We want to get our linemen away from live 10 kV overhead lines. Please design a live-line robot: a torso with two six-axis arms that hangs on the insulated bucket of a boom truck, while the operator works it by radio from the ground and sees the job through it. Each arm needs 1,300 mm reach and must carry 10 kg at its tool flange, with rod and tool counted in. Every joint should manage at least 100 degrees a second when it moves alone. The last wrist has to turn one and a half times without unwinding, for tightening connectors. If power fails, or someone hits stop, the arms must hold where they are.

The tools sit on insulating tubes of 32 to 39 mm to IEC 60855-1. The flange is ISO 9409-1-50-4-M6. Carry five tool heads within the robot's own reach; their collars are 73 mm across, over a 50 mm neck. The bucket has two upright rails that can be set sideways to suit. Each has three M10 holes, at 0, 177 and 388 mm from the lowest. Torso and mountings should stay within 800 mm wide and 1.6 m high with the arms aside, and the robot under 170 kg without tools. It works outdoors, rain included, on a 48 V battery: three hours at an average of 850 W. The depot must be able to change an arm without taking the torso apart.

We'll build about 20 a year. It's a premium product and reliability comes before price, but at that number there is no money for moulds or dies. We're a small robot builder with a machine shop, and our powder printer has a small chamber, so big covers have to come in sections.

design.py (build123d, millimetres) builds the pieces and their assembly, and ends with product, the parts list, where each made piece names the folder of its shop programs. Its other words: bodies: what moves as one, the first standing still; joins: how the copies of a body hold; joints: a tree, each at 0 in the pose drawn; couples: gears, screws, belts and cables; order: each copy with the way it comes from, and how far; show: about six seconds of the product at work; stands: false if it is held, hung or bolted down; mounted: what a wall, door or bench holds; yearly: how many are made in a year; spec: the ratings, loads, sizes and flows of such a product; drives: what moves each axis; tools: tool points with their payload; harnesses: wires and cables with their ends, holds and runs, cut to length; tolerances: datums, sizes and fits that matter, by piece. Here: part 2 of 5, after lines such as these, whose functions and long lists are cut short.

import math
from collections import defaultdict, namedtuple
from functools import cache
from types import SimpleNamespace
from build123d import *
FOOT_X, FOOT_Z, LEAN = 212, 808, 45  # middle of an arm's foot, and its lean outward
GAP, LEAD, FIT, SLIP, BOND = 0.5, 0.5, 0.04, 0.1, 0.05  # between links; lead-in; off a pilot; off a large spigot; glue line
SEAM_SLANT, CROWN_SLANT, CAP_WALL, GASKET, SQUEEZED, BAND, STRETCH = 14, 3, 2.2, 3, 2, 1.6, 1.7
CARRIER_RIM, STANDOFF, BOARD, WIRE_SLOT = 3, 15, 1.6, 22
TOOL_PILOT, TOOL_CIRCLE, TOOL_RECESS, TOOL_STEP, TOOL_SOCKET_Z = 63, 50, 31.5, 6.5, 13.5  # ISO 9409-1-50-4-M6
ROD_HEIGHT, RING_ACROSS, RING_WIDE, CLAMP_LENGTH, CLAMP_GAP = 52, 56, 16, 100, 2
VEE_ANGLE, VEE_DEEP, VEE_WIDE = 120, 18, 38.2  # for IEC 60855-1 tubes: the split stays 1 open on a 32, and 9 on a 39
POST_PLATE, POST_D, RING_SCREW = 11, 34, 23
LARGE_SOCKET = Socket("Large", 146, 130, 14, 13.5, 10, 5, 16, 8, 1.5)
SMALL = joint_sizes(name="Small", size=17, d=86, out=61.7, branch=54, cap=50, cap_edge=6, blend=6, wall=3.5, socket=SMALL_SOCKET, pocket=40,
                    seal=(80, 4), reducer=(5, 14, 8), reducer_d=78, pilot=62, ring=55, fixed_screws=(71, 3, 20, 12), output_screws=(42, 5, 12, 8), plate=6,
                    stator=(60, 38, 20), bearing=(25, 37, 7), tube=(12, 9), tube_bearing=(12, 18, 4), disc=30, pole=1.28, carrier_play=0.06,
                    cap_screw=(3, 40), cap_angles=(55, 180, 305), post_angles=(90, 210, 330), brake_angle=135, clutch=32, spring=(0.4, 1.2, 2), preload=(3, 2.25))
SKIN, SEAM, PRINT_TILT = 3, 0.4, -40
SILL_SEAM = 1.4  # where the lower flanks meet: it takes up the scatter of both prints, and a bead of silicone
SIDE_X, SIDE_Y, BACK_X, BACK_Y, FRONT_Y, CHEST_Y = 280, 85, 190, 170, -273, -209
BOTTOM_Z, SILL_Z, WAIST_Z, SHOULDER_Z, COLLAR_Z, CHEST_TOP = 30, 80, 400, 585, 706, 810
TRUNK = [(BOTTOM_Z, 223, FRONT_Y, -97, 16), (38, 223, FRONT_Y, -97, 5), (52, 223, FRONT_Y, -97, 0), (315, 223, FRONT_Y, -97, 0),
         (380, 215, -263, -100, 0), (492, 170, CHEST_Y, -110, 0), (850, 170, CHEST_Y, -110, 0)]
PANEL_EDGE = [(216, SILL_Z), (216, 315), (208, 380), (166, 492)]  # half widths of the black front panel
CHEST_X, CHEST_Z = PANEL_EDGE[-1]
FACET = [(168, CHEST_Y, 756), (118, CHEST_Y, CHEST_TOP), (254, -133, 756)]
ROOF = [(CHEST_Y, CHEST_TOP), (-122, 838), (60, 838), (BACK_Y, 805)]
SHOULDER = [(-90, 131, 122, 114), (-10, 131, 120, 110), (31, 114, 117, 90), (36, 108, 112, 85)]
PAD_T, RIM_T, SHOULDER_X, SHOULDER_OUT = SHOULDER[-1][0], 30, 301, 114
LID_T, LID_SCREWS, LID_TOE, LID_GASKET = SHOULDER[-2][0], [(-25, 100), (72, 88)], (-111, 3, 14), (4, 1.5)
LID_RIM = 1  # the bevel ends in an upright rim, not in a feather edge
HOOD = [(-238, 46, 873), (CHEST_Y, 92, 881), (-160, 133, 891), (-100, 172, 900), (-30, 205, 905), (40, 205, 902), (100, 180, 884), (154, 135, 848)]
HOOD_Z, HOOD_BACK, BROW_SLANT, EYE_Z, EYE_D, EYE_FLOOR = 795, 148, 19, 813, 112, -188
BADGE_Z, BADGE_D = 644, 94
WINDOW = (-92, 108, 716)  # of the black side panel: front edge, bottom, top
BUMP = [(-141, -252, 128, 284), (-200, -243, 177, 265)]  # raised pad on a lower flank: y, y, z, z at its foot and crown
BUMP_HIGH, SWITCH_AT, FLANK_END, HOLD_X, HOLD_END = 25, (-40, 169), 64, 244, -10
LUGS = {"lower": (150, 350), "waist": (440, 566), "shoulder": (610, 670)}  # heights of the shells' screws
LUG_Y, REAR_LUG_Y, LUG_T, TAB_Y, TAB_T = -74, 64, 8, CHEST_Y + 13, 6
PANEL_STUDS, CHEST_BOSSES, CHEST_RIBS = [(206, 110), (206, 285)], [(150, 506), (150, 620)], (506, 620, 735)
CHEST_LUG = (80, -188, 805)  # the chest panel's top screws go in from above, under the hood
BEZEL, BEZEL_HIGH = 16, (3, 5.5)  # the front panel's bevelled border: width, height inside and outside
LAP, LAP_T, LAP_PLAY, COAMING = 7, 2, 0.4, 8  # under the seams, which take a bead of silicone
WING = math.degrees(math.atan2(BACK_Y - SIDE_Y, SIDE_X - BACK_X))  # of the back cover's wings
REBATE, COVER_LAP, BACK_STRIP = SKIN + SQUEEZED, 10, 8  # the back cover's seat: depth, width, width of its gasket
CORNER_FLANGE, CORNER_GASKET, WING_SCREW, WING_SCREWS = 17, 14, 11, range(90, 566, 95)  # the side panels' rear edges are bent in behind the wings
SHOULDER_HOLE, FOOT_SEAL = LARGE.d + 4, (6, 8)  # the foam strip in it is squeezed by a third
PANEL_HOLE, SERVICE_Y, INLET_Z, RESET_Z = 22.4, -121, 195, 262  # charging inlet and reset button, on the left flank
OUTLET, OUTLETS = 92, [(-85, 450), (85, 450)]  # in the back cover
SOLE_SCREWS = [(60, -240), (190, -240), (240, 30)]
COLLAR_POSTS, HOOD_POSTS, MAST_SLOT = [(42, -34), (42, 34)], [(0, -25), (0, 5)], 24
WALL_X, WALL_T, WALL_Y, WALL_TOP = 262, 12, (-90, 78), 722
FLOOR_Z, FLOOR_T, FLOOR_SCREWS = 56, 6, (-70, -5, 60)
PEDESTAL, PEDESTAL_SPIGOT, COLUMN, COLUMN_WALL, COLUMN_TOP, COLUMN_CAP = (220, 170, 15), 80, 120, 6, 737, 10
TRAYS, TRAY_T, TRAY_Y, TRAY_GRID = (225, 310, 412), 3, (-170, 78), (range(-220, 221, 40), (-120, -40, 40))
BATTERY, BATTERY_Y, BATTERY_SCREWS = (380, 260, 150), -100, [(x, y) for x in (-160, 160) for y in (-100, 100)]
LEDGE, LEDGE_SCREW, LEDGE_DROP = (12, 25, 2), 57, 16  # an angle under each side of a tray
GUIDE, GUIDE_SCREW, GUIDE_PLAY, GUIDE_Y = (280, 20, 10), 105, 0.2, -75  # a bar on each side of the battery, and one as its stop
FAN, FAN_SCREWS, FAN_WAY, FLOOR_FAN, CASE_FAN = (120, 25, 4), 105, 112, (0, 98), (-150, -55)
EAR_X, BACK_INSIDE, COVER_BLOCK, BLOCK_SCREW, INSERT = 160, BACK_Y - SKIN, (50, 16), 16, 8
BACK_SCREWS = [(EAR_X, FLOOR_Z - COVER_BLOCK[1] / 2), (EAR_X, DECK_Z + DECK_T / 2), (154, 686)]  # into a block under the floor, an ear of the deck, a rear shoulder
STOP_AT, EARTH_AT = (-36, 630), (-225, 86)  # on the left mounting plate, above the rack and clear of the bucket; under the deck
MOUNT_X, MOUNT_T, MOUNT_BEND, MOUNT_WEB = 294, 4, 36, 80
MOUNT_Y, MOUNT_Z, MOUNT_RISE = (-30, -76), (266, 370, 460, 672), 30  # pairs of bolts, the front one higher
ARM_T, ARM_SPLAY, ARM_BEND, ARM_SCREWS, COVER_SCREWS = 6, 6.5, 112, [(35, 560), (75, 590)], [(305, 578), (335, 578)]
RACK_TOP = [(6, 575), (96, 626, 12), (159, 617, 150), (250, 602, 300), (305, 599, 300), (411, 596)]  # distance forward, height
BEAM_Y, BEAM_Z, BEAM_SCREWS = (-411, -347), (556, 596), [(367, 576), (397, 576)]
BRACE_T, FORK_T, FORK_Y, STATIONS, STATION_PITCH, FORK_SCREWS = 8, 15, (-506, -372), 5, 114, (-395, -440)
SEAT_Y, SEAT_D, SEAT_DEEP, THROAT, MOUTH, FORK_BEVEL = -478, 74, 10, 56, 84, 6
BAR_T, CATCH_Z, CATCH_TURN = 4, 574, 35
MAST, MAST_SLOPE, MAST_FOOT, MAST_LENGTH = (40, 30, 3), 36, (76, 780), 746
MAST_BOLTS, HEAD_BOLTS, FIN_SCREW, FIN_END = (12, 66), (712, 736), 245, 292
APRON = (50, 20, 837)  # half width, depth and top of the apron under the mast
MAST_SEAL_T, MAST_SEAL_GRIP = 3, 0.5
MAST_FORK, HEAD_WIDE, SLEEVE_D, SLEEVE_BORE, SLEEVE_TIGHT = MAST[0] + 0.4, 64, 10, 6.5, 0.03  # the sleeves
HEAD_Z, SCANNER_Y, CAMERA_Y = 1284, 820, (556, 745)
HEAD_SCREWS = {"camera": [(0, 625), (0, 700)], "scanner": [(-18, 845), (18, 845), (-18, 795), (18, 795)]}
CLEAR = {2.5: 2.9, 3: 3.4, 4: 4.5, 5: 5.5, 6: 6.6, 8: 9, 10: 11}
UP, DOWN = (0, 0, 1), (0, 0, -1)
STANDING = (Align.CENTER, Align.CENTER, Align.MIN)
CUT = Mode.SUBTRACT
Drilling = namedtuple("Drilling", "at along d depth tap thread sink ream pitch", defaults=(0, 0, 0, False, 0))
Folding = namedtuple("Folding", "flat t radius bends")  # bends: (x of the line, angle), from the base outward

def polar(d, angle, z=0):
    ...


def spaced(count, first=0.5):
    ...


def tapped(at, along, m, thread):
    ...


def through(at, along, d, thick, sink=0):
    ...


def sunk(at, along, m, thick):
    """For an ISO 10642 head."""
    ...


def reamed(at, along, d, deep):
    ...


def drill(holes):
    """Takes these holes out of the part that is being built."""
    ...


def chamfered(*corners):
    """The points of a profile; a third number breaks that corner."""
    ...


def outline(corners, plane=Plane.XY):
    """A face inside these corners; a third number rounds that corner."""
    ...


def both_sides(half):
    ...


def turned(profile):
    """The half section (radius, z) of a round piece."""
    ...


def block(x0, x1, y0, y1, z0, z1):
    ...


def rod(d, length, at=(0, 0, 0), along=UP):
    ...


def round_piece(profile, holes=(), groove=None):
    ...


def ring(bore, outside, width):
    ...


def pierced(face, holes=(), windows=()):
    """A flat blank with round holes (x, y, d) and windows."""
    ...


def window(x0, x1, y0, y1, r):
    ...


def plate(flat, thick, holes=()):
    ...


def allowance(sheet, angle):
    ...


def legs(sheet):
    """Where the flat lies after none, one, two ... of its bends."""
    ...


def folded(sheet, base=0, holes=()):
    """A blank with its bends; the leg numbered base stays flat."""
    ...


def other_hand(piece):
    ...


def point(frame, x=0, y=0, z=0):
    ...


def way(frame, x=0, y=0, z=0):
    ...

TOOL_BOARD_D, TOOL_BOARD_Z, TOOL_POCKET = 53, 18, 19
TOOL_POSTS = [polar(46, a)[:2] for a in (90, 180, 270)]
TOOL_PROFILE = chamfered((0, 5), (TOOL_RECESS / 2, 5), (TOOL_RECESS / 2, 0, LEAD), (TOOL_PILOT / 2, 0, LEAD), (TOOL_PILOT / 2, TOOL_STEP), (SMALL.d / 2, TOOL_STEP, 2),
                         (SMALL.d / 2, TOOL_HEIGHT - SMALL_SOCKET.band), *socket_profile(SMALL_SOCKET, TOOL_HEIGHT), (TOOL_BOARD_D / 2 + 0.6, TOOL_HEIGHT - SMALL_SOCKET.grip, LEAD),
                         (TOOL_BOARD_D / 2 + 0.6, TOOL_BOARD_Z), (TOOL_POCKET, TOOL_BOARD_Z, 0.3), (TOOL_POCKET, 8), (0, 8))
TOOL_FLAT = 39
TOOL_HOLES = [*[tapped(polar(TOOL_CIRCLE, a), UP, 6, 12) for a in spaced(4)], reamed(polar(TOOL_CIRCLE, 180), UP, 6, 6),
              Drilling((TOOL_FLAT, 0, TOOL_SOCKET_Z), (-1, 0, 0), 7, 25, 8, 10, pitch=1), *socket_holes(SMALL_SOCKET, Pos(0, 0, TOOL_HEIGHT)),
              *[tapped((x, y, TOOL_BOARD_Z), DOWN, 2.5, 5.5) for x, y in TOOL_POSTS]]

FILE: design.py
def make_tool_flange():
    with BuildPart() as part:
        revolve(turned(TOOL_PROFILE), Axis.Z)
        add(block(TOOL_FLAT, SMALL.d, -SMALL.d, SMALL.d, 0, TOOL_SOCKET_Z + 6), mode=CUT)
        drill(TOOL_HOLES)
    return part.part


def tool_board_flat():
    """The socket's leads come up through its notch"""
    return pierced(Face(Wire.make_circle(TOOL_BOARD_D / 2)), [(x, y, 2.7) for x, y in TOOL_POSTS], [window(7, TOOL_BOARD_D, -6, 6, 2)])


def make_tool_board():
    return plate(tool_board_flat(), BOARD)


def make_tool_socket():
    return round_piece([(0, -8), (4, -8), (4, 0), (5, 0), (5, 2), (4, 2), (4, 6), (3, 6), (3, 2), (0, 2)])


POST_HEIGHT = ROD_HEIGHT - RING_ACROSS / 2
POST_PROFILE = chamfered((0, -4), ((TOOL_RECESS - FIT) / 2, -4, LEAD), ((TOOL_RECESS - FIT) / 2, 0), (TOOL_PILOT / 2, 0, LEAD), (TOOL_PILOT / 2, POST_PLATE, 1), (POST_D / 2, POST_PLATE),
                         (POST_D / 2, POST_HEIGHT, LEAD), (0, POST_HEIGHT))
SADDLE_PIN, SADDLE_FLOOR, SADDLE_TURN = 13, 9, -45
POST_TURN = {"right": 0, "left": 90}  # the post has a dowel hole for each way round
POST_HOLES = [*[sunk(polar(TOOL_CIRCLE, a, POST_PLATE), DOWN, 6, POST_PLATE) for a in spaced(4)], *[reamed(polar(TOOL_CIRCLE, 180 - a), UP, 6, 6) for a in POST_TURN.values()],
              tapped((0, 0, POST_HEIGHT), DOWN, 8, 18), *[reamed(polar(2 * SADDLE_PIN, a + SADDLE_TURN, POST_HEIGHT), DOWN, 4, 5) for a in spaced(2)]]


def make_clamp_post():
    return round_piece(POST_PROFILE, POST_HOLES)


def half_ring():
    """Half an octagon round the rod's axis, above the split, with a rounded vee."""
    r, corner, half, apex = RING_ACROSS / 2, 13, VEE_WIDE / 2, CLAMP_GAP / 2 + VEE_DEEP
    knee = apex - half / math.tan(math.radians(VEE_ANGLE / 2))
    return outline([(0, apex, 14), *both_sides([(half, knee, 11), (half, CLAMP_GAP / 2), (r, CLAMP_GAP / 2), (r, r - corner), (r - corner, r)])])


RING_AT = (RING_WIDE / 2, CLAMP_LENGTH - RING_WIDE / 2)
SADDLE_WAIST, CAP_SEAT = 12, 11
SADDLE_HOLES = [*[tapped((x, CLAMP_GAP / 2, z), (0, 1, 0), 4, 23) for x in (-RING_SCREW, RING_SCREW) for z in RING_AT],
                sunk((0, RING_ACROSS / 2 - SADDLE_FLOOR, CLAMP_LENGTH / 2), (0, 1, 0), 8, SADDLE_FLOOR),
                *[reamed((0, RING_ACROSS / 2, CLAMP_LENGTH / 2 + z), (0, -1, 0), 4, 5) for z in (-SADDLE_PIN, SADDLE_PIN)]]
CLAMP_CAP_HOLES = [through((x, CLAMP_GAP / 2, RING_WIDE / 2), (0, 1, 0), CLEAR[4], CAP_SEAT) for x in (-RING_SCREW, RING_SCREW)]


def saddle_trough():
    """Room for the head of the fixing screw; x runs along the rod."""
    return window(RING_WIDE, CLAMP_LENGTH - RING_WIDE, -14, 14, 6.5)


def make_clamp_saddle():
    """The rod lies along z in two half rings; the bar between them sits on the post."""
    with BuildPart() as part:
        extrude(half_ring(), CLAMP_LENGTH, dir=UP)
        add(block(-RING_ACROSS, RING_ACROSS, 0, SADDLE_WAIST, RING_WIDE, CLAMP_LENGTH - RING_WIDE), mode=CUT)
        extrude(Plane.ZX * saddle_trough(), RING_ACROSS / 2 - SADDLE_FLOOR, dir=(0, 1, 0), mode=CUT)
        drill(SADDLE_HOLES)
    return part.part


def make_clamp_cap():
    with BuildPart() as part:
        extrude(half_ring(), RING_WIDE, dir=UP)
        add([rod(8, RING_ACROSS, (x, CAP_SEAT, RING_WIDE / 2), (0, 1, 0)) for x in (-RING_SCREW, RING_SCREW)], mode=CUT)
        drill(CLAMP_CAP_HOLES)
    return part.part


# ------------------------------------------------------------------ the torso's skin, and the shells that are cut from it
def foot_place(side):
    return Pos(side * FOOT_X, 0, FOOT_Z) * Rot(0, side * LEAN, 0)


def pad_place(side):
    """The same with x outward on both sides."""
    return Rot(0, 0, 90 - 90 * side) * foot_place(1)


def inset(corners, by):
    """A convex anticlockwise outline, moved inward."""
    moved = []
    for a, b, c in zip(corners[-1:] + corners, corners, corners[1:] + corners[:1]):
        u, v = (Vector(a[:2]) - Vector(b[:2])).normalized(), (Vector(c[:2]) - Vector(b[:2])).normalized()
        p = Vector(b[:2]) + (u + v) * (by / math.sin(math.radians(u.get_angle(v))))
        moved.append((p.X, p.Y, max(b[2] - by, 4)))
    return moved


@cache
def trunk(wall=0):
    plans = [outline(inset(both_sides([(x, y, 8), (SIDE_X, knee, 25), (SIDE_X, SIDE_Y, 6), (BACK_X, BACK_Y, 6)]), by + wall * (1.5 if by else 1)), Plane.XY.offset(z))
             for z, x, y, knee, by in TRUNK]
    a, b, c = map(Vector, FACET)
    facets = [Plane(a, z_dir=(c - a).cross(b - a)), Plane(foot_place(1)).offset(-14)]
    slopes = [Plane((0, y0, z0), z_dir=(0, z0 - z1, y1 - y0)) for (y0, z0), (y1, z1) in zip(ROOF, ROOF[1:])]
    with BuildPart() as part:
        loft(plans, ruled=True)
        for plane in facets + slopes:
            split(bisect_by=plane.offset(-wall), keep=Keep.BOTTOM)
        if wall:
            split(bisect_by=Plane.XY.offset(BOTTOM_Z + wall))
        split(bisect_by=Plane.YZ.offset(-wall))
    return part.part


def shoulder_plan(half, reach, r, wall=0):
    return inset([(-reach, -half, r), (25, -half, 60), (SHOULDER_OUT, -96, 20), (SHOULDER_OUT, 96, 20), (25, half, 60), (-reach, half, r)], wall)


@cache
def shoulder(wall=0):
    rows = [outline(shoulder_plan(*row, wall), Plane(foot_place(1)).offset(t)) for t, *row in SHOULDER]
    with BuildPart() as part:
        loft(rows, ruled=True)
        split(bisect_by=Plane.YZ.offset(SHOULDER_X - wall), keep=Keep.BOTTOM)
        if wall:
            split(bisect_by=Plane(foot_place(1)).offset(PAD_T - wall), keep=Keep.BOTTOM)
    return part.part


def brow_plane():
    return Plane((0, CHEST_Y, CHEST_TOP), z_dir=(0, math.cos(math.radians(BROW_SLANT)), math.sin(math.radians(BROW_SLANT))))


@cache
def hood(wall=0):
    with BuildPart() as part:
        for y, half, top in HOOD:
            with BuildSketch(Plane((0, y, HOOD_Z), x_dir=(1, 0, 0), z_dir=(0, -1, 0))):
                with BuildLine():
                    high, turns = top - HOOD_Z - wall, [k * math.pi / 6 for k in range(7)]
                    arch = Edge.make_spline([((half - 1.3 * wall) * math.cos(a), high * math.sin(a)) for a in turns], [(0, high), (0, -high)], parameters=turns, scale=False)
                    add(arch)
                    Line(arch @ 1, arch @ 0)
                make_face()
        loft()
        split(bisect_by=brow_plane().offset(wall))
        split(bisect_by=Plane.XZ.offset(wall - HOOD_BACK))
    return part.part


def across(corners, y0=-400, y1=400):
    """An outline in x and z, drawn out from y0 to y1."""
    return Solid.extrude(outline(corners, Plane.XZ.offset(-y0)), (0, y1 - y0, 0))


def sideways(corners, x0, x1):
    """An outline in y and z, drawn out from x0 to x1."""
    return Solid.extrude(outline(corners, Plane.YZ.offset(x0)), (x1 - x0, 0, 0))


@cache
def half_skin():
    """The hollow left half, open for the front panel, the chest and the side panel."""
    with BuildPart() as part:
        add([trunk(), shoulder()])
        add(trunk(SKIN), mode=CUT)
        add(shoulder(SKIN), mode=CUT)
        add(across([(-10, SILL_Z - SEAM), *[(x + SEAM, z - SEAM * (z == SILL_Z)) for x, z in PANEL_EDGE], (-10, CHEST_Z)], y1=CHEST_Y + 12), mode=CUT)
        add(block(-10, CHEST_X + SEAM, -400, CHEST_Y + SKIN + SEAM, CHEST_Z - 1, 900), mode=CUT)
        add(block(WALL_X, 400, WINDOW[0], SIDE_Y + 3, *WINDOW[1:]), mode=CUT)
    return part.part


def lining(zone, start):
    """What lies of this zone in a layer under the skin."""
    layer = lambda form: (zone & form(start)) or []
    with BuildPart(mode=Mode.PRIVATE) as part:
        add([solid for form in (trunk, shoulder) if layer(form) for solid in layer(form).solids()])
        for form in (trunk, shoulder):
            add(form(SKIN + LAP_PLAY + LAP_T), mode=CUT)
    return part.part


def add_lap(strip, seam, toward):
    """A tongue along a seam, which the next shell covers; strip(a, b) is the zone between two levels across the seam"""
    add(lining(strip(seam - toward * LAP, seam - toward), SKIN / 2))
    add(lining(strip(seam - toward * LAP, seam + toward * LAP), SKIN + LAP_PLAY))


def collar_zone(more):
    rim = FOOT_X + FOOT_Z + RIM_T * math.sqrt(2) + more
    return across([(-10, COLLAR_Z - more), (FACET[0][0] + 3, COLLAR_Z - more), (FACET[2][0] + 1 + more, FACET[2][2] - 1 - more), (250 + more, rim - 250 - more), (60, rim - 60), (-10, rim - 60)])


def lug(z, y=LUG_Y):
    reach = math.copysign(1, y)
    return block(WALL_X - LUG_T, WALL_X, y - 10 * reach, y + 130 * reach, z - 13, z + 13)


def add_lugs(heights, y=LUG_Y):
    """Ribs that reach behind the frame's side wall, and are screwed to it from inside"""
    add([lug(z, y) & trunk(SKIN / 2) for z in heights])
    drill([through((WALL_X - LUG_T, y, z), (1, 0, 0), CLEAR[4], LUG_T) for z in heights])


def tilt_to_print(shape, turn=Rot(PRINT_TILT, 0, 0)):
    """A long piece lies aslant, to fit the printer."""
    add(shape.transform_shape(Matrix(turn.wrapped.Transformation())), mode=Mode.REPLACE)


def add_chest_tab(x, z):
    """Takes a screw from behind into the chest panel"""
    add(block(x - 9, x + 50, TAB_Y, TAB_Y + TAB_T, z - 12, z + 12) & trunk(SKIN / 2))
    drill([through((x, TAB_Y, z), (0, 1, 0), 4, TAB_T)])


def flank_face(y=FRONT_Y, z=0):
    """On the slanting side of the left lower flank; z looks outward."""
    _, x, _, knee, _ = TRUNK[2]
    along = Vector(SIDE_X - x, knee - FRONT_Y, 0).normalized()
    return Plane((x + (y - FRONT_Y) * along.X / along.Y, y, z), x_dir=along, z_dir=(along.Y, -along.X, 0))


@cache
def lower_flank():
    side, y = flank_face(), FRONT_Y
    along = side.x_dir
    pad = lambda wall: [side.offset(high) * window((y1 - y + high * along.X) / along.Y + wall, (y0 - y + high * along.X) / along.Y - wall, z0 + wall, z1 - wall, 4)
                        for (y0, y1, z0, z1), high in zip(BUMP, (-1 - wall, BUMP_HIGH - wall))]
    with BuildPart() as part:
        add(half_skin())
        add(block(SILL_SEAM / 2, 400, -400, FLANK_END, 0, WAIST_Z - SEAM), mode=Mode.INTERSECT)  # the sill is parted in the middle
        add(block(-10, 215, -205, 100, 0, SILL_Z), mode=CUT)
        add(sideways([(-182, BOTTOM_Z - 1), (-149, 55, 10), (-60, 55, 10), (-5, BOTTOM_Z - 1)], HOLD_X, 300), mode=CUT)  # hand hold
        add(block(HOLD_X, 300, -20, HOLD_END, 0, BOTTOM_Z + SKIN + 1), mode=CUT)  # the sole ends blunt behind it
        loft(pad(0), ruled=True)
        loft(pad(SKIN), ruled=True, mode=CUT)
        add_lugs(LUGS["lower"])
        add(lug(LUGS["lower"][0]) & Solid.make_loft([face.outer_wire() for face in pad(SKIN / 2)], ruled=True))  # this lug runs on into the pad's wall
        add_lap(lambda a, b: block(205, 300, -235, -110, a, b), WAIST_Z, 1)
        add([block(x - 10, 221, FRONT_Y + 2, FRONT_Y + 6, z - 10, z + 10) for x, z in PANEL_STUDS])
        drill([through((x, FRONT_Y + 2, z), (0, 1, 0), CLEAR[4], 4) for x, z in PANEL_STUDS])
        add([rod(15, FLOOR_Z - BOTTOM_Z - 1, (x, y, BOTTOM_Z + 1)) for x, y in SOLE_SCREWS])
        add([rod(9, FLOOR_Z - 4, (x, y, 0)) for x, y in SOLE_SCREWS], mode=CUT)
        drill([through((x, y, FLOOR_Z), DOWN, CLEAR[4], 4) for x, y in SOLE_SCREWS])
    return part.part


def make_left_lower_flank():
    with BuildPart() as part:
        add(lower_flank())
        add([flank_face(SERVICE_Y, z) * rod(PANEL_HOLE, 2 * SKIN, (0, 0, 1), DOWN) for z in (INLET_Z, RESET_Z)], mode=CUT)
    return part.part


@cache
def make_left_waist_flank():
    """The flank is parted behind the rack's brace and arm, to fit the printer"""
    with BuildPart() as part:
        add(half_skin())
        add(block(0, 400, -400, 0, WAIST_Z, SHOULDER_Z - SEAM), mode=Mode.INTERSECT)
        add_lugs(LUGS["waist"])
        add_lap(lambda a, b: block(175, 265, -195, -110, a, b), SHOULDER_Z, 1)
        add_chest_tab(*CHEST_BOSSES[0])
    return part.part


def add_lid_boss(x, y, half):
    """Holds an insert, and stops the lid when its gasket is squeezed by a third"""
    low = LID_T - INSERT - 4
    add((foot_place(1) * block(x - 4, x + 4, half * y, half * 150, low, RIM_T)) & shoulder(SKIN / 2))
    add(foot_place(1) * rod(10, LID_T - low, (x, half * y, low)))
    add(foot_place(1) * rod(5, INSERT + 2, (x, half * y, LID_T), DOWN), mode=CUT)


def behind(near, far, zone):
    """What lies between two depths under the back's outer face, of an outline in x and z on the left half."""
    turn = math.radians(WING)
    line = lambda deep: [(0, BACK_Y - deep), (BACK_X - deep * math.tan(turn / 2), BACK_Y - deep), (SIDE_X, SIDE_Y - deep / math.cos(turn))]
    return Solid.extrude(outline([*line(near), *line(far)[::-1]]), (0, 0, CHEST_TOP)) & across(zone)


def add_cover_flange(root, flange):
    """A rebate behind the back cover's edge, on which its gasket lies"""
    add([behind(SKIN / 2, REBATE + SKIN, root), behind(REBATE, REBATE + SKIN, flange)])


def shoulder_half(y0, y1):
    """Parted in the plane of the arm's axis, to fit the printer"""
    with BuildPart() as part:
        add(half_skin())
        add(block(0, 400, y0, y1, SHOULDER_Z, 1000), mode=Mode.INTERSECT)
        add(collar_zone(SEAM), mode=CUT)
        add(block(-10, CHEST_X + SEAM, 0, 400, 0, COLLAR_Z), mode=CUT)
        split(bisect_by=Plane(foot_place(1)).offset(RIM_T), keep=Keep.BOTTOM)
        add_lid_boss(*LID_SCREWS[1], math.copysign(1, y0))
    return part.part


@cache
def make_left_front_shoulder():
    with BuildPart() as part:
        add(shoulder_half(-400, -SEAM / 2))
        add_lugs(LUGS["shoulder"])
        add_chest_tab(*CHEST_BOSSES[1])
    return part.part


@cache
def make_left_rear_shoulder():
    with BuildPart() as part:
        add(shoulder_half(SEAM / 2, 400))
        add_lugs(LUGS["shoulder"], REAR_LUG_Y)
        add_lap(lambda a, b: block(WALL_X + WALL_T + 15, 310, a, b, WINDOW[2] + 10, FOOT_Z - 54), 0, -1)
        edge, low, top = CHEST_X - COVER_LAP, SHOULDER_Z - COVER_LAP, COLLAR_Z - COVER_LAP - SEAM
        outer = [(WALL_X, SHOULDER_Z + LAP), (CHEST_X + LAP, SHOULDER_Z + LAP), (CHEST_X + LAP, COLLAR_Z - SEAM), (CHEST_X + SEAM, COLLAR_Z - SEAM)]
        add_cover_flange([(CHEST_X + SEAM, SHOULDER_Z), (WALL_X, SHOULDER_Z), *outer], [(CHEST_X + SEAM, top), (edge, top), (edge, low), (WALL_X, low), *outer])
        x, z = BACK_SCREWS[2]
        add([block(x - 8, CHEST_X + LAP, BACK_INSIDE - INSERT - 3, BACK_Y - REBATE, z - 9, z + 9), rod(11, INSERT, (x, BACK_INSIDE, z), (0, -1, 0))])  # for the back cover
        add(rod(6, INSERT + 2, (x, BACK_INSIDE, z), (0, -1, 0)), mode=CUT)
    return part.part


def shoulder_lid(half):
    """In the pad's frame. The second half laps over the first; the toe at the inner end has a ramp, which draws the lid down"""
    (tip, thick, wide), middle, ledge = LID_TOE, (LID_T + PAD_T) / 2, RIM_T - SKIN
    with BuildPart() as part:
        loft([outline(shoulder_plan(*row), Plane.XY.offset(t)) for t, *row in (SHOULDER[-2], (LID_T + LID_RIM, *SHOULDER[-2][1:]), SHOULDER[-1])], ruled=True)
        split(bisect_by=Plane(foot_place(1).inverse() * Plane.YZ.offset(SHOULDER_X).location), keep=Keep.BOTTOM)
        parting = [(-LAP, 0), (-LAP, middle), (0, middle), (0, 50), (-half * 200, 50), (-half * 200, 0)]
        add([rod(SHOULDER_HOLE, 50), sideways([(y + half * SEAM / 2, z) for y, z in parting], -200, 200)], mode=CUT)
        y = LAP + 1
        add(block(tip + 4, tip + 8, half * y, half * (y + wide), ledge - thick, LID_T))
        add(sideways([(half * (y + v), z) for v, z in [(0, ledge - thick), (wide, ledge - thick), (wide, ledge), (5, ledge), (0, ledge - 1)]], tip, tip + 4))
        drill([sunk((u, half * v, PAD_T), DOWN, 4, PAD_T - LID_T) for u, v in LID_SCREWS])
    return part.part


def make_first_shoulder_lid():
    return shoulder_lid(1)


def make_second_shoulder_lid():
    return shoulder_lid(-1)


def lid_gasket_flat():
    """Along the rim of half a shoulder"""
    wall = (SHOULDER_X - FOOT_X) / math.cos(math.radians(LEAN)) - LID_T * math.tan(math.radians(LEAN))

    def rim(by):
        *_, (x0, y0, _), knee, inner = shoulder_plan(*SHOULDER[-2][1:], by)
        return [(wall - by, 0), (wall - by, y0 + (knee[1] - y0) * (wall - by - x0) / (knee[0] - x0)), knee, inner, (inner[0], 0)]
    return outline([*rim(0), *rim(LID_GASKET[0])[::-1]])


def make_lid_gasket():
    return plate(lid_gasket_flat(), LID_GASKET[1])


def make_foot_seal():
    """Wound round the band of the base joint, in the hole of the shoulder's lids"""
    return ring(LARGE_SOCKET.neck, LARGE_SOCKET.neck + 2 * FOOT_SEAL[0], FOOT_SEAL[1])


POST_FOOT = COLUMN_TOP + COLUMN_CAP


def add_posts(spots, under):
    """Hollow posts down to the pedestal's cap"""
    add([rod(15, 200, (x, y, POST_FOOT)) & under for x, y in spots])
    add([rod(10, 200, (x, y, POST_FOOT + 4)) for x, y in spots], mode=CUT)
    drill([through((x, y, POST_FOOT), UP, CLEAR[4], 4) for x, y in spots])


def eye_room():
    return rod(EYE_D + 6, 90, (0, EYE_FLOOR + 30, EYE_Z), (0, -1, 0))


@cache
def make_left_collar():
    with BuildPart() as part:
        add(half_skin())
        add(collar_zone(0), mode=Mode.INTERSECT)
        ridge = sideways([*[(y, z - 1) for y, z in ROOF], *[(y, z + COAMING) for y, z in ROOF[::-1]]], 0, 100)  # keeps what runs under the hood out of the slot
        add([ridge & room for room in (block(0, MAST_SLOT + 2, EYE_FLOOR + 30, 65, 0, 1000), block(0, 46, 63, HOOD_BACK - SKIN - SEAM, 0, 1000))])
        add([block(-20, MAST_SLOT, -400, HOOD_BACK, 0, 1000), block(-20, 44, 65, HOOD_BACK, 0, 1000), eye_room()], mode=CUT)
        split(bisect_by=Plane.YZ.offset(SEAM / 2))  # behind the hood the two collars meet under the mast
        add_posts(COLLAR_POSTS, trunk(SKIN / 2))
        add(rod(13, 20, CHEST_LUG) & trunk(SKIN / 2))
        add([rod(4, 20, CHEST_LUG), Pos(0, 0, TAB_T) * rod(7.4, 20, CHEST_LUG)], mode=CUT)
        tip, _, wide = LID_TOE
        add((foot_place(1) * block(tip - 10, tip + 3.5, -LAP - wide, LAP + wide, RIM_T - SKIN, RIM_T)) & shoulder(SKIN / 2))  # ledge for the lids' toes
        for half in (-1, 1):
            add_lid_boss(*LID_SCREWS[0], half)
        add_cover_flange(*[[(SEAM / 2, z), (CHEST_X, z), (CHEST_X, COLLAR_Z + LAP), (SEAM / 2, COLLAR_Z + LAP)] for z in (COLLAR_Z, COLLAR_Z - COVER_LAP)])
    return part.part


def mast_place():
    """z runs up the beam, x across."""
    return Pos(0, *MAST_FOOT) * Rot(MAST_SLOPE - 90, 0, 0)


def mast_room(more):
    return mast_place() * block(-MAST[0] / 2 - more, MAST[0] / 2 + more, -MAST[1] / 2 - more, MAST[1] / 2 + more, 0, MAST_LENGTH + 5)


def make_hood():
    with BuildPart() as part:
        add(hood())
        add(hood(SKIN), mode=CUT)
        add(sideways([(-300, CHEST_TOP), *ROOF, (200, ROOF[-1][1]), (200, 700), (-300, 700)], -300, 300).moved(Pos(0, 0, SEAM)), mode=CUT)
        add(shoulder(-SEAM), mode=CUT)
        add(other_hand(shoulder(-SEAM)), mode=CUT)
        add([eye_room(), mast_room(1), block(-MAST[0] / 2 - 1, MAST[0] / 2 + 1, 130, 200, 700, 830)], mode=CUT)
        add_posts(HOOD_POSTS, hood(SKIN / 2) + block(-20, 20, -60, 60, POST_FOOT, HOOD_Z + 20))
    return part.part


EYE_SCREWS = [(-20, EYE_Z - 30), (20, EYE_Z - 30), (0, EYE_Z + 36)]


def make_chest_panel():
    with BuildPart() as cup:
        add(rod(EYE_D + 5, 70, (0, EYE_FLOOR + SKIN, EYE_Z), (0, -1, 0)))
        add(sideways([(CHEST_Y, 700), (CHEST_Y, CHEST_TOP), (CHEST_Y - 100 * math.tan(math.radians(BROW_SLANT)), CHEST_TOP + 100), (-300, CHEST_TOP + 100), (-300, 700)], -100, 100), mode=CUT)
    with BuildPart() as part:
        add(across(both_sides([(CHEST_X, CHEST_Z + 1), (CHEST_X, FACET[0][2] + 2), FACET[1][::2]]), CHEST_Y, CHEST_Y + SKIN))
        add(cup.part)
        rib = CHEST_BOSSES[0][0] - 11
        add([block(-rib, rib, CHEST_Y + 2, CHEST_Y + 23, z - 2, z + 2) for z in CHEST_RIBS])
        add(sideways([(CHEST_Y + y, CHEST_Z + z) for y, z in [(2.4, 22), (2.4, -1), (-2, -10), (3, -10), (7, 2), (7, 22)]], -rib, rib))  # backs the front panel's top edge
        add(rod(EYE_D, 70, (0, EYE_FLOOR, EYE_Z), (0, -1, 0)), mode=CUT)
        add(rod(BADGE_D + 0.6, 0.8, (0, CHEST_Y, BADGE_Z), (0, 1, 0)), mode=CUT)
        for side in (-1, 1):
            add(across([(side * x, z) for x, z in [(163, 755), (139, 755), (112, 787), (121, 801)]], CHEST_Y, CHEST_Y + 1), mode=CUT)  # sunk corner facets
            add([rod(10, 11, (side * x, TAB_Y, z), (0, -1, 0)) for x, z in CHEST_BOSSES])
            add([rod(2.8, 11, (side * x, TAB_Y, z), (0, -1, 0)) for x, z in CHEST_BOSSES], mode=CUT)
            x, y, z = CHEST_LUG
            add(sideways([(CHEST_Y + 2, z), (y + 7, z), (y + 7, z - 15), (CHEST_Y + 2, z - 35)], side * x - 6, side * x + 6))
            add(rod(2.8, 12, (side * x, y, z), DOWN), mode=CUT)
        drill([through((x, EYE_FLOOR, z), (0, 1, 0), d, SKIN) for x, z, d in [(0, EYE_Z, 24), *[(*spot, CLEAR[4]) for spot in EYE_SCREWS]]])
        tilt_to_print(part.part)
    return part.part


BADGE_FLAT = Face(Wire.make_circle(BADGE_D / 2))


def make_badge():
    return plate(BADGE_FLAT, 3)


def front_panel_sheet():
    """x runs up from the sill."""
    run, edge, angles = 0, [(0, PANEL_EDGE[0][0])], []
    line = [(FRONT_Y, SILL_Z), *[(row[2], row[0]) for row in TRUNK[3:6]]]
    for a, b, (half, _) in zip(line, line[1:], PANEL_EDGE[1:]):
        run += math.dist(a, b) - 0.4
        edge.append((run, half))
        angles.append(math.degrees(math.atan2(b[0] - a[0], b[1] - a[1])))
    return Folding(outline([*[(x, -y) for x, y in edge], *edge[::-1]]), 2, 2, [(edge[k][0], angles[k] - angles[k - 1]) for k in (1, 2)])


PANEL_HOLES = [through((z - SILL_Z, side * x, 0), UP, 4, 2) for x, z in PANEL_STUDS for side in (-1, 1)]


def make_front_panel():
    return folded(front_panel_sheet(), holes=PANEL_HOLES)


@cache
def mitre(side):
    """Through a lower corner of the front panel; z looks toward the sill."""
    return Plane((side * PANEL_EDGE[0][0], FRONT_Y, SILL_Z), z_dir=(-side, 0, -1))

def make_left_bezel():
    """The bevelled border of the front panel."""
    low, high = BEZEL_HIGH
    rows = zip(PANEL_EDGE, [FRONT_Y, *[row[2] for row in TRUNK[3:6]]])
    with BuildPart() as part:
        loft([outline([(x - BEZEL, y), (x - BEZEL, y - low), (x, y - high), (x, y)], Plane.XY.offset(z)) for (x, z), y in rows], ruled=True)
        split(bisect_by=mitre(1), keep=Keep.BOTTOM)
        tilt_to_print(part.part)
    return part.part


ACROSS_BED = Rot(0, 45, 0)


def make_sill_bezel():
    """Printed from corner to corner of the bed."""
    (low, high), x = BEZEL_HIGH, PANEL_EDGE[0][0]
    with BuildPart() as part:
        add(sideways([(FRONT_Y, SILL_Z), (FRONT_Y - high, SILL_Z), (FRONT_Y - low, SILL_Z + BEZEL), (FRONT_Y, SILL_Z + BEZEL)], -x, x))
        for side in (-1, 1):
            split(bisect_by=mitre(side).offset(SEAM / 2))
        tilt_to_print(part.part, ACROSS_BED)
    return part.part


CORNER_Y = SIDE_Y + (SKIN * math.sin(math.radians(WING)) - REBATE) / math.cos(math.radians(WING))
COVER_PLACE = Plane.XZ.offset(-BACK_Y).location


def corner_place(side, z=0):
    """On a side panel's flange, in the line of its screws; y is up, and z looks outward."""
    return Pos(side * (SIDE_X - SKIN), CORNER_Y, z) * Rot(0, 0, -side * WING) * Plane((-side * WING_SCREW, 0, 0), x_dir=(-1, 0, 0), z_dir=(0, 1, 0)).location


def back_cover_sheet():
    """Hot-bent sheet with two openings for the outlet filters; its lower edge hangs below the floor, and drains"""
    wing, bends = BACK_X + math.hypot(SIDE_X - BACK_X, BACK_Y - SIDE_Y) - 3, [(0.8 - BACK_X, WING), (BACK_X - 0.8, WING)]
    edge = both_sides([(wing, BOTTOM_Z + 6, 10), (wing, SHOULDER_Z - 1), (CHEST_X - 0.5, SHOULDER_Z - 1), (CHEST_X - 0.5, COLLAR_Z - 1)])
    screw = point((COVER_PLACE * legs(Folding(None, SKIN, SKIN, bends[1:]))[1]).inverse() * corner_place(1))[0]
    holes = both_sides([*[(x, z, CLEAR[5]) for x, z in BACK_SCREWS], *[(screw, z, CLEAR[4]) for z in WING_SCREWS]])
    vents = [window(x - OUTLET / 2, x + OUTLET / 2, z - OUTLET / 2, z + OUTLET / 2, 2) for x, z in OUTLETS]
    return Folding(pierced(outline(edge), holes, vents), SKIN, SKIN, bends)


def make_back_cover():
    return folded(back_cover_sheet(), 1)


def make_back_gasket():
    """A strip along the cover's stepped upper edge, from one corner gasket to the other"""
    end = point(corner_place(1), CORNER_FLANGE - WING_SCREW)[0]
    edge = lambda by: [(0, COLLAR_Z - 1 - by), (CHEST_X - 1 - by, COLLAR_Z - 1 - by), (CHEST_X - 1 - by, SHOULDER_Z - 1 - by), (end, SHOULDER_Z - 1 - by)]
    with BuildPart() as part:
        add(behind(SKIN, SKIN + GASKET, [*edge(0), *edge(BACK_STRIP)[::-1]]))
        mirror(about=Plane.YZ)
    return part.part


def corner_gasket_flat():
    """Lies on a side panel's flange, under the back cover's wing and the rear shoulder"""
    tip = CORNER_FLANGE - WING_SCREW
    return pierced(window(tip - CORNER_GASKET, tip, FLOOR_Z, WINDOW[2] - 1, 1), [(0, z, CLEAR[4]) for z in WING_SCREWS])


def make_corner_gasket():
    return plate(corner_gasket_flat(), GASKET)


MOUNT_BOLTS = [(y, z + k * MOUNT_RISE) for z in MOUNT_Z for k, y in enumerate(MOUNT_Y)]


def side_panel_sheet(side):
    """Behind the lower flank it reaches down to the floor"""
    angle, front, low, top = 90 - WING, WINDOW[0] + 0.5, WINDOW[1] + 0.5, WINDOW[2] - 0.5
    less = 2 * SKIN * math.tan(math.radians(angle / 2)) - allowance(Folding(None, SKIN, SKIN, []), angle) / 2
    end = CORNER_Y + CORNER_FLANGE - 2 * less
    edge = [(front, low, 1), (FLANK_END + 0.5, low, 1), (FLANK_END + 0.5, FLOOR_Z, 1), (end, FLOOR_Z, 1), (end, top, 1), (front, top, 1)]
    holes = [*[(*at, PANEL_HOLE) for at in (SWITCH_AT, STOP_AT)[:1 + (side > 0)]], *[(y, z, CLEAR[8]) for y, z in MOUNT_BOLTS]]
    return Folding(pierced(outline(edge), holes), SKIN, SKIN, [(CORNER_Y - less, -side * angle)])


def side_panel_place(side):
    return upright(side * (SIDE_X - 1.5 * SKIN) - SKIN / 2)


def corner_holes(side):
    """For the rivet nuts; drilled after bending."""
    spots = [side_panel_place(side).inverse() * corner_place(side, z) for z in WING_SCREWS]
    return [through(point(at), way(at, z=-1), 6, SKIN) for at in spots]


def make_side_panel():
    return folded(side_panel_sheet(-1), holes=corner_holes(-1))


def make_stop_panel():
    """The left side's panel, which the stop button passes too"""
    return folded(side_panel_sheet(1), holes=corner_holes(1))


# ------------------------------------------------------------------ mast and sensors
MAST_HOLES = [*[reamed((MAST[0] / 2, 0, s), (-1, 0, 0), SLEEVE_D, MAST[0] + 1) for s in MAST_BOLTS + HEAD_BOLTS], through((0, MAST[1] / 2, FIN_SCREW), (0, -1, 0), 6, MAST[2])]


def make_mast():
    with BuildPart() as part:
        with BuildSketch():
            RectangleRounded(MAST[0], MAST[1], 4)
            RectangleRounded(MAST[0] - 2 * MAST[2], MAST[1] - 2 * MAST[2], 1, mode=CUT)
        extrude(amount=MAST_LENGTH)
        drill(MAST_HOLES)
    return part.part


def sleeve_outside(length):
    r = (SLEEVE_D + SLEEVE_TIGHT) / 2
    return [(r - 0.2, 0), (r, 1), (r, length - 1), (r - 0.2, length)]


def make_sleeve(length):
    """A hollow dowel, pressed through the beam and both cheeks. It locates them without play, and its bolt clamps on steel, not on nylon or laminate."""
    return round_piece([(SLEEVE_BORE / 2, length), (SLEEVE_BORE / 2, 0), *sleeve_outside(length)])


def make_mast_sleeve():
    return make_sleeve(FOOT_SLEEVE)


def make_head_sleeve():
    return make_sleeve(HEAD_WIDE)


PLUG_T, MAST_LEADS = 4, (-6, 6)


def mast_plug_flat():
    """Bedded in silicone over the two leads"""
    x, y = [side / 2 - MAST[2] - BOND for side in MAST[:2]]
    return pierced(window(-x, x, -y, y, 1), windows=[window(u - 2.5, u + 2.5, -2 * y, 6 - y, 2.4) for u in MAST_LEADS])


def make_mast_plug():
    return plate(mast_plug_flat(), PLUG_T)


def make_rivet_nut():
    """Drawn without its thin head and the bulge that setting raises"""
    return ring(4, 6, 11)


def make_insert(m):
    return round_piece([(m / 2, -INSERT), (m / 2 + 0.5, -INSERT), (m / 2 + 0.5, 0), (m / 2, 0)])


SHOE = [(850, 8, 54, 142), (899, 4, 53, 134), (909, 8, 46, 118), (916, 14, 30, 88)]  # height, middle y, half width, half length


@cache
def shoe():
    with BuildPart() as part:
        for z, y, wide, long in SHOE:
            with BuildSketch(Plane((0, y, z))):
                Ellipse(wide, long)
        loft(ruled=True)
    return part.part


def make_mast_shoe():
    with BuildPart() as part:
        add(shoe())
        add([rod(10, 200, (x, y, HOOD_Z)) for x, y in HOOD_POSTS], mode=CUT)
        add(hood(), mode=CUT)
        add(mast_room(1), mode=CUT)
    return part.part


def make_mast_fin():
    half = MAST[0] / 2 + SKIN
    sleeve = [point(mast_place(), 0, y, s)[1:] for y, s in [(-17.5, FIN_END), (17.5, FIN_END), (18.3, 220), (18.3, 112)]]
    with BuildPart() as part:
        add(sideways([(-52, 910), (0, 944, 6), (212, 932, 160), *sleeve, (100, 850)], -half, half))
        chamfer(part.faces().filter_by(Axis.X).edges(), 1.5)
        add(sideways([(0, 900), (10, 939), (150, 931), (150, 860)], SKIN - half, half - SKIN), mode=CUT)
        add(mast_room(0.3), mode=CUT)
        add(shoe().moved(Pos(0, 0, 0.1)), mode=CUT)
        add(hood().moved(Pos(0, 0.5, 0.5)), mode=CUT)
        add(mast_place() * rod(CLEAR[4], 10, (0, MAST[1] / 2, FIN_SCREW), (0, 1, 0)), mode=CUT)
        add(mast_place() * rod(8, 10, (0, MAST[1] / 2 + 2.5, FIN_SCREW), (0, 1, 0)), mode=CUT)
    return part.part


def mast_seal_flat():
    """Stretched onto the mast and bonded to the fin's mouth: what runs down the mast goes on over the fin, and drips off behind the torso"""
    x, y, grip = MAST[0] / 2, MAST[1] / 2, MAST_SEAL_GRIP
    return pierced(window(-x - SKIN, x + SKIN, -y - SKIN, y + SKIN, 3), windows=[window(grip - x, x - grip, grip - y, y - grip, 4 - grip)])


def make_mast_seal():
    return plate(mast_seal_flat(), MAST_SEAL_T)


def make_mast_apron():
    """Bedded in silicone on the collars' seam, the hood's back and the mast; it shuts the hood's notch up to the fin"""
    (half, deep, top), ((y0, z0), (y1, z1)) = APRON, ROOF[-2:]
    roof = lambda y, over=0: (HOOD_BACK + y, z0 + (HOOD_BACK + y - y0) * (z1 - z0) / (y1 - y0) + over)
    with BuildPart() as part:
        add(sideways([roof(0), roof(deep), roof(deep, 2), roof(SKIN, 4), (HOOD_BACK + SKIN, top), (HOOD_BACK, top)], -half, half))
        extrude(mast_place() * window(-MAST[0] / 2 - SLIP, MAST[0] / 2 + SLIP, -MAST[1], MAST[1] / 2 + SLIP, 4), FIN_END, dir=way(mast_place(), z=1), mode=CUT)
    return part.part


CAMERA_LEAD, SCANNER_LEAD = zip(MAST_LEADS, (730, 828))
HEAD_HOLES = [reamed(point(mast_place(), HEAD_WIDE / 2, 0, s), (-1, 0, 0), SLEEVE_D, HEAD_WIDE + 1) for s in HEAD_BOLTS]


def make_head_bracket():
    cheek = [(738, 1247), (666, 1185, 10), (622, 1190, 25), (596, 1225, 40), (596, HEAD_Z - 6), (864, HEAD_Z - 6), (864, 1243, 4)]
    with BuildPart() as part:
        for side in (-1, 1):
            add(sideways(cheek, side * 27, side * HEAD_WIDE / 2))
            add([mast_place() * rod(18, 8, (side * MAST_FORK / 2, 0, s), (side, 0, 0)) for s in HEAD_BOLTS])
        add(sideways([(603, 1258, 6), (603, 1226, 20), (622, 1203, 4), (634, 1213, 4), (622, 1231, 12), (622, 1258, 6)], 0, 40), mode=CUT)  # curved slot
        add([block(-32, 32, 596, 864, HEAD_Z - 6, HEAD_Z), block(-32, 32, 860, 864, 1247, HEAD_Z)])
        revolve(turned([(50, HEAD_Z - 20), (54, HEAD_Z - 20), (63, HEAD_Z - 12), (63, HEAD_Z), (0, HEAD_Z), (0, HEAD_Z - 6), (58, HEAD_Z - 6), (58, HEAD_Z - 11)]).moved(Pos(0, SCANNER_Y, 0)), Axis((0, SCANNER_Y, 0), UP))
        add(block(-27, 27, 700, 860, 1247, HEAD_Z - 6), mode=CUT)
        drill(HEAD_HOLES)
        drill([through((x, y, HEAD_Z), DOWN, CLEAR[4], 6) for spots in HEAD_SCREWS.values() for x, y in spots])
        drill([through((x, y, HEAD_Z), DOWN, 20, 6) for x, y in (CAMERA_LEAD, SCANNER_LEAD)])
    return part.part


def make_scanner():
    with BuildPart() as part:
        revolve(turned([(0, 0), (66, 0, 5), (66, 63, 12), (0, 63)]), Axis.Z)
        add([rod(4, 8, (x, y - SCANNER_Y, 0)) for x, y in HEAD_SCREWS["scanner"]], mode=CUT)
    return part.part


def make_scanner_dome():
    return round_piece([(0, 0), (43, 0), (43, 50, 42.5), (0, 50)])


def make_mast_camera():
    with BuildPart() as part:
        add(across([(x, z, 10) for x, z in both_sides([(37, 0), (37, 68)])], CAMERA_Y[0] + 55, CAMERA_Y[1]))
        add(across([(-41, 44), (-37, 44), (-37, 68, 10), (37, 68, 10), (37, 44), (41, 44), (41, 76, 22), (-41, 76, 22)], CAMERA_Y[0] - 35, CAMERA_Y[1]))  # sun shield
        add(sideways([(CAMERA_Y[0] - 36, 72), (CAMERA_Y[0] + 5, 66), (CAMERA_Y[0] + 54, 44), (CAMERA_Y[0] - 36, 40)], -50, 50), mode=CUT)
        add([rod(4, 8, (x, y, 0)) for x, y in HEAD_SCREWS["camera"]], mode=CUT)
    return part.part


def make_mast_camera_front():
    with BuildPart() as part:
        add(across([(x, z, 10) for x, z in both_sides([(37, 0), (37, 68)])], CAMERA_Y[0], CAMERA_Y[0] + 55))
        drill([Drilling((0, CAMERA_Y[0], 34), (0, 1, 0), 18, 9, sink=24)])
        with Locations((0, CAMERA_Y[0] + 13, 34)):
            Sphere(12)  # lens
    return part.part


def make_chest_camera():
    with BuildPart() as part:
        revolve(turned([(0, 0), (53, 0), (53, 15, 3), (0, 15)]), Axis.Z)
        add([rod(4, 8, (x, z - EYE_Z, 0)) for x, z in EYE_SCREWS], mode=CUT)
    return part.part


def make_chest_dome():
    return round_piece([(0, 0), (42, 0), (40, 14, 3), (33, 14), (33, 48, 32.5), (0, 48)])


# ------------------------------------------------------------------ mounting plates and tool rack
def upright(x):
    """For plates that stand along the side: their x is the product's y, their y its z."""
    return Plane.YZ.offset(x).location


def mount_sheet(side):
    web, end = MOUNT_WEB, MOUNT_WEB + 85
    notch = lambda z0, z1: [(end, z0), (end - 46, z0 + 32, 12), (end - 46, z1 + 12, 22), (end, z1)]
    edge = [(-24, 118), (-3, 106), (3, 106), (web - 3, 56), (web + 3, 56), (web + 8, 14, 3), (end, 0), *notch(178, 284), *notch(373, 479), (end, 602), (web + 3, 657), (web - 3, 657),
            (3, 699), (-3, 699), (-66, 730, 20), (-97, 718, 20), (-97, 400), (-30, 346, 4), (-27, 321, 4), (-95, 362, 4), (-95, 256, 4), (-24, 203, 4)]
    holes = [*[(y, z, CLEAR[8]) for y, z in MOUNT_BOLTS], *[(web + 56, z, 11) for z in (149, 326, 537)]]  # M10 bolts to the bucket's rails
    holes += [(*STOP_AT, PANEL_HOLE)] if side > 0 else []
    return Folding(pierced(outline(edge), holes), MOUNT_T, MOUNT_T, [(0, side * MOUNT_BEND), (web, -side * MOUNT_BEND)])


def mount_holes(side):
    return [sunk((-s, z, MOUNT_T * (side > 0)), (0, 0, -side), 5, MOUNT_T) for s, z in ARM_SCREWS]


def make_mounting_plate(side):
    return folded(mount_sheet(side), holes=mount_holes(side))


SPACER_T = MOUNT_X - WALL_X - WALL_T - SKIN
SPACER_SPAN = math.hypot(MOUNT_Y[0] - MOUNT_Y[1], MOUNT_RISE)
SPACER_HOLES = [through((x, 0, SPACER_T), DOWN, CLEAR[8], SPACER_T) for x in (0, SPACER_SPAN)]


def make_spacer():
    with BuildPart() as part:
        add(block(-10, SPACER_SPAN + 10, -8, 8, 0, SPACER_T))
        drill(SPACER_HOLES)
    return part.part


BRACE_TOP = [(18, 484), (65, 516), (314, 550), (372, BEAM_Z[0])]  # distance forward, height


def rack_arm_sheet(side):
    """x runs forward."""
    under = [(413, BEAM_Z[0] + 1), (345, BEAM_Z[0] + 1), (314, 552), (65, 520), (12, 505)]
    return Folding(pierced(outline([(12, 578), *RACK_TOP[1:-1], (413, BEAM_Z[1]), *under]), [(x, z, 4.4) for x, z in COVER_SCREWS]), ARM_T, 1.5 * ARM_T, [(ARM_BEND, side * ARM_SPLAY)])


def rack_arm_place(side):
    return Plane((side * MOUNT_X + ARM_T * (side < 0), 0, 0), x_dir=(0, -1, 0), z_dir=(-1, 0, 0)).location


@cache
def rack_arm_face(side, outer):
    """The inner or outer face of the arm's splayed leg; z looks along -x."""
    return rack_arm_place(side) * legs(rack_arm_sheet(side))[1] * Pos(0, 0, ARM_T * ((side > 0) != outer))


def rack_arm_holes(side):
    leg, z = legs(rack_arm_sheet(side))[1], ARM_T * (side < 0)
    return [*[tapped((x, y, z), (0, 0, side), 5, ARM_T + 2) for x, y in ARM_SCREWS], *[sunk(point(leg, x, y, z), way(leg, z=side), 6, ARM_T) for x, y in BEAM_SCREWS]]


def make_rack_arm(side):
    return folded(rack_arm_sheet(side), holes=rack_arm_holes(side))


@cache
def make_left_rack_cover():
    face, outer = rack_arm_face(1, True), MOUNT_X + MOUNT_T
    on_arm = lambda s, out=0: point(face, s, 0, -out)[:2]
    plan = [(outer, 0), (outer, -99), (MOUNT_X + 0.5, -99), on_arm(ARM_BEND + 4), on_arm(420), (287, -420, 10), (293, -292, 2), on_arm(288, 9), on_arm(268, 6), (outer + 3, -105, 50), (outer + 3, 0)]
    with BuildPart() as part:
        add(sideways([*[(-s, *rest) for s, *rest in RACK_TOP], (-RACK_TOP[-1][0], BEAM_Z[0] + 1), *[(-s, z + 1) for s, z in BRACE_TOP[:0:-1]], (-6, 478)], 240, 320))
        extrude(outline(plan), 700, dir=UP, mode=Mode.INTERSECT)
        add([face * rod(2.8, 12, (s, z, 0), DOWN) for s, z in COVER_SCREWS], mode=CUT)
        tilt_to_print(part.part)
    return part.part


BRACE_BOLTS = MOUNT_BOLTS[2:6]
FORK_Z = BEAM_Z[0] - FORK_T
BRACE_HOLES = [through((y, FORK_Z + FORK_T / 2, BRACE_T), DOWN, CLEAR[4], BRACE_T) for y in FORK_SCREWS]


def brace_flat():
    edge = [*[(-s, z) for s, z in BRACE_TOP], (FORK_Y[0], BEAM_Z[0]), (FORK_Y[0], FORK_Z), (-397, 515), (-104, 409), (-34, 348), (-18, 356)]
    return pierced(outline(edge), [(y, z, CLEAR[8]) for y, z in BRACE_BOLTS], [outline([(-118, 497, 5), (-118, 434, 5), (-306, 504, 5), (-306, 525, 5)])])


def make_rack_brace():
    return plate(brace_flat(), BRACE_T, BRACE_HOLES)


STATION_X = [(k - (STATIONS - 1) / 2) * STATION_PITCH for k in range(STATIONS)]
FORK_BOLTS = [(x + STATION_PITCH / 2, -392) for x in STATION_X[:-1]]


def beam_holes():
    ends = [tapped(point(rack_arm_face(side, False), x, z), way(rack_arm_face(side, False), z=side), 6, 16) for side in (-1, 1) for x, z in BEAM_SCREWS]
    return [*ends, *[tapped((x, BEAM_Y[0], CATCH_Z), (0, 1, 0), 4, 12) for x in STATION_X], *[tapped((x, y, BEAM_Z[0]), UP, 6, 17) for x, y in FORK_BOLTS]]


def make_rack_beam():
    with BuildPart() as part:
        extrude(Plane.YZ * window(*BEAM_Y, *BEAM_Z, 3), MOUNT_X, both=True)
        split(bisect_by=Plane(rack_arm_face(1, False)))
        split(bisect_by=Plane(rack_arm_face(-1, False)), keep=Keep.BOTTOM)
        drill(beam_holes())
    return part.part


def bar_flat():
    return pierced(outline(both_sides([(247, BEAM_Z[0] + 0.5), (247, BEAM_Z[1] - 4, 18)])), [(x, CATCH_Z, CLEAR[4]) for x in STATION_X])


def make_rack_bar():
    return plate(bar_flat(), BAR_T)


FORK_X = MOUNT_X + MOUNT_T
FORK_HOLES = [*[through((x, y, 0), UP, CLEAR[6], FORK_T) for x, y in FORK_BOLTS], *[tapped((side * FORK_X, y, FORK_T / 2), (-side, 0, 0), 4, 14) for side in (-1, 1) for y in FORK_SCREWS],
              *[Drilling((x, FORK_Y[0], FORK_T / 2), (0, 1, 0), 9, 10) for x in [STATION_X[0] - STATION_PITCH / 2, *[x + STATION_PITCH / 2 for x in STATION_X]]]]


def fork_flat():
    """Five stations, each a flared throat for a tool's neck."""
    throat = [(-MOUTH / 2, FORK_Y[0], 3), (-THROAT / 2, FORK_Y[0] + 15, 6), (-THROAT / 2, SEAT_Y + THROAT / 2, THROAT / 2 - 1)]
    notches = [(x + u, *rest) for x in STATION_X for u, *rest in both_sides(throat)]
    return outline([*notches, *both_sides([(FORK_X - FORK_BEVEL, FORK_Y[0]), (FORK_X, FORK_Y[0] + FORK_BEVEL), (FORK_X, FORK_Y[1])])])


def make_fork_plate():
    """A tool's collar is lowered into a sunk seat, 6 ahead of the catch. The seat closes round two thirds of it, so it leaves only when lifted."""
    with BuildPart() as part:
        extrude(fork_flat(), FORK_T, dir=UP)
        add([rod(SEAT_D, SEAT_DEEP, (x, SEAT_Y, FORK_T), DOWN) for x in STATION_X], mode=CUT)
        drill(FORK_HOLES)
    return part.part


CATCH, CATCH_SLOT, CATCH_FLOOR = (26, 14, 20), 14, 6
CATCH_HOLES = [through((0, 0, 0), UP, CLEAR[4], CATCH_FLOOR)]


def make_tool_catch():
    """A tool's lug turns into its slanting slot as the collar sinks into the seat, which clocks the tool."""
    with BuildPart() as part:
        Box(*CATCH, align=STANDING)
        with Locations((0, 0, CATCH_FLOOR)):
            Box(CATCH_SLOT, CATCH[1], CATCH[2], align=STANDING, mode=CUT)
        drill(CATCH_HOLES)
    return part.part


# ------------------------------------------------------------------ frame and pedestal
FLOOR_TOP, WALL_MID = FLOOR_Z + FLOOR_T, WALL_X + WALL_T / 2
BLOCK_Y = BACK_INSIDE - COVER_BLOCK[1] / 2
BLOCK_SCREWS = [(side * EAR_X + x, BLOCK_Y - 2) for side in (-1, 1) for x in (-BLOCK_SCREW, BLOCK_SCREW)]
GUIDES = [*[Pos(side * ((BATTERY[0] + GUIDE[1]) / 2 + GUIDE_PLAY), GUIDE_Y) * Rot(0, 0, 90 * side) for side in (-1, 1)], Pos(0, BATTERY_Y - (BATTERY[1] + GUIDE[1]) / 2)]
GUIDE_HOLES = [through((x, 0, GUIDE[2]), DOWN, CLEAR[5], GUIDE[2]) for x in (-GUIDE_SCREW, GUIDE_SCREW)]
FAN_CORNERS = [(u * FAN_SCREWS / 2, v * FAN_SCREWS / 2) for u in (-1, 1) for v in (-1, 1)]
FLOOR_HOLES = [*[tapped(point(at, x), UP, 5, FLOOR_T + 2) for at in GUIDES for x in (-GUIDE_SCREW, GUIDE_SCREW)], *[through((side * WALL_MID, y, 0), UP, CLEAR[5], FLOOR_T) for side in (-1, 1) for y in FLOOR_SCREWS],
               *[tapped((side * x, y, 0), UP, 4, FLOOR_T + 2) for side in (-1, 1) for x, y in SOLE_SCREWS], *[sunk((x, y, FLOOR_T), DOWN, 5, FLOOR_T) for x, y in BLOCK_SCREWS],
               *[tapped((FLOOR_FAN[0] + x, FLOOR_FAN[1] + y, 0), UP, 4, FLOOR_T + 2) for x, y in FAN_CORNERS]]


def fan_holes(x, y):
    return [(x, y, FAN_WAY), *[(x + u, y + v, CLEAR[4]) for u, v in FAN_CORNERS]]


def floor_flat():
    edge = both_sides([(218, FRONT_Y + 8, 5), (WALL_X + WALL_T, WALL_Y[0], 5), (WALL_X + WALL_T, WALL_Y[1] + 0.5, 5), (BACK_X - 4, BACK_INSIDE - 1, 5)])
    return pierced(outline(edge), [*[(x, y + BATTERY_Y, 7) for x, y in BATTERY_SCREWS], (*FLOOR_FAN, FAN_WAY)])


def make_floor_plate():
    return plate(floor_flat(), FLOOR_T, FLOOR_HOLES)


def make_battery_guide():
    """Its mitred ends lead the battery in."""
    long, wide, high = GUIDE
    return plate(outline(both_sides([((long + wide) / 2, -wide / 2), ((long - wide) / 2, wide / 2)])), high, GUIDE_HOLES)


LEDGE_Y, LEDGE_LONG = sum(WALL_Y) / 2, WALL_Y[1] - WALL_Y[0]
# Two screws, and room at each end for the tip of a brace's bolt
LEDGE_HOLES = [through((0, drop, side * z), (1, 0, 0), d, LEDGE[2]) for side in (-1, 1) for z, drop, d in ((LEDGE_SCREW, LEDGE_DROP, CLEAR[4]), (LEDGE_Y - MOUNT_Y[1], TRAYS[2] - BRACE_BOLTS[1][1], 10))]


def make_tray_ledge():
    wide, deep, t = LEDGE
    with BuildPart() as part:
        extrude(outline([(0, 0), (wide, 0), (wide, t), (t, t), (t, deep), (0, deep)]), LEDGE_LONG / 2, both=True)
        drill(LEDGE_HOLES)
    return part.part


def wall_flat():
    edge = [(WALL_Y[0], FLOOR_TOP), (WALL_Y[1], FLOOR_TOP), (WALL_Y[1], WALL_TOP - 8, 8), (WALL_Y[0], WALL_TOP - 4, 8)]
    return pierced(outline(edge), windows=[outline([(-40, 90, 10), (55, 90, 10), (55, 198, 10), (-66, 198, 10), (-66, 132, 10)]), *[window(-8, 35, *z, 10) for z in ((255, 365), (385, 500))], window(-52, 45, 565, 650, 10)])
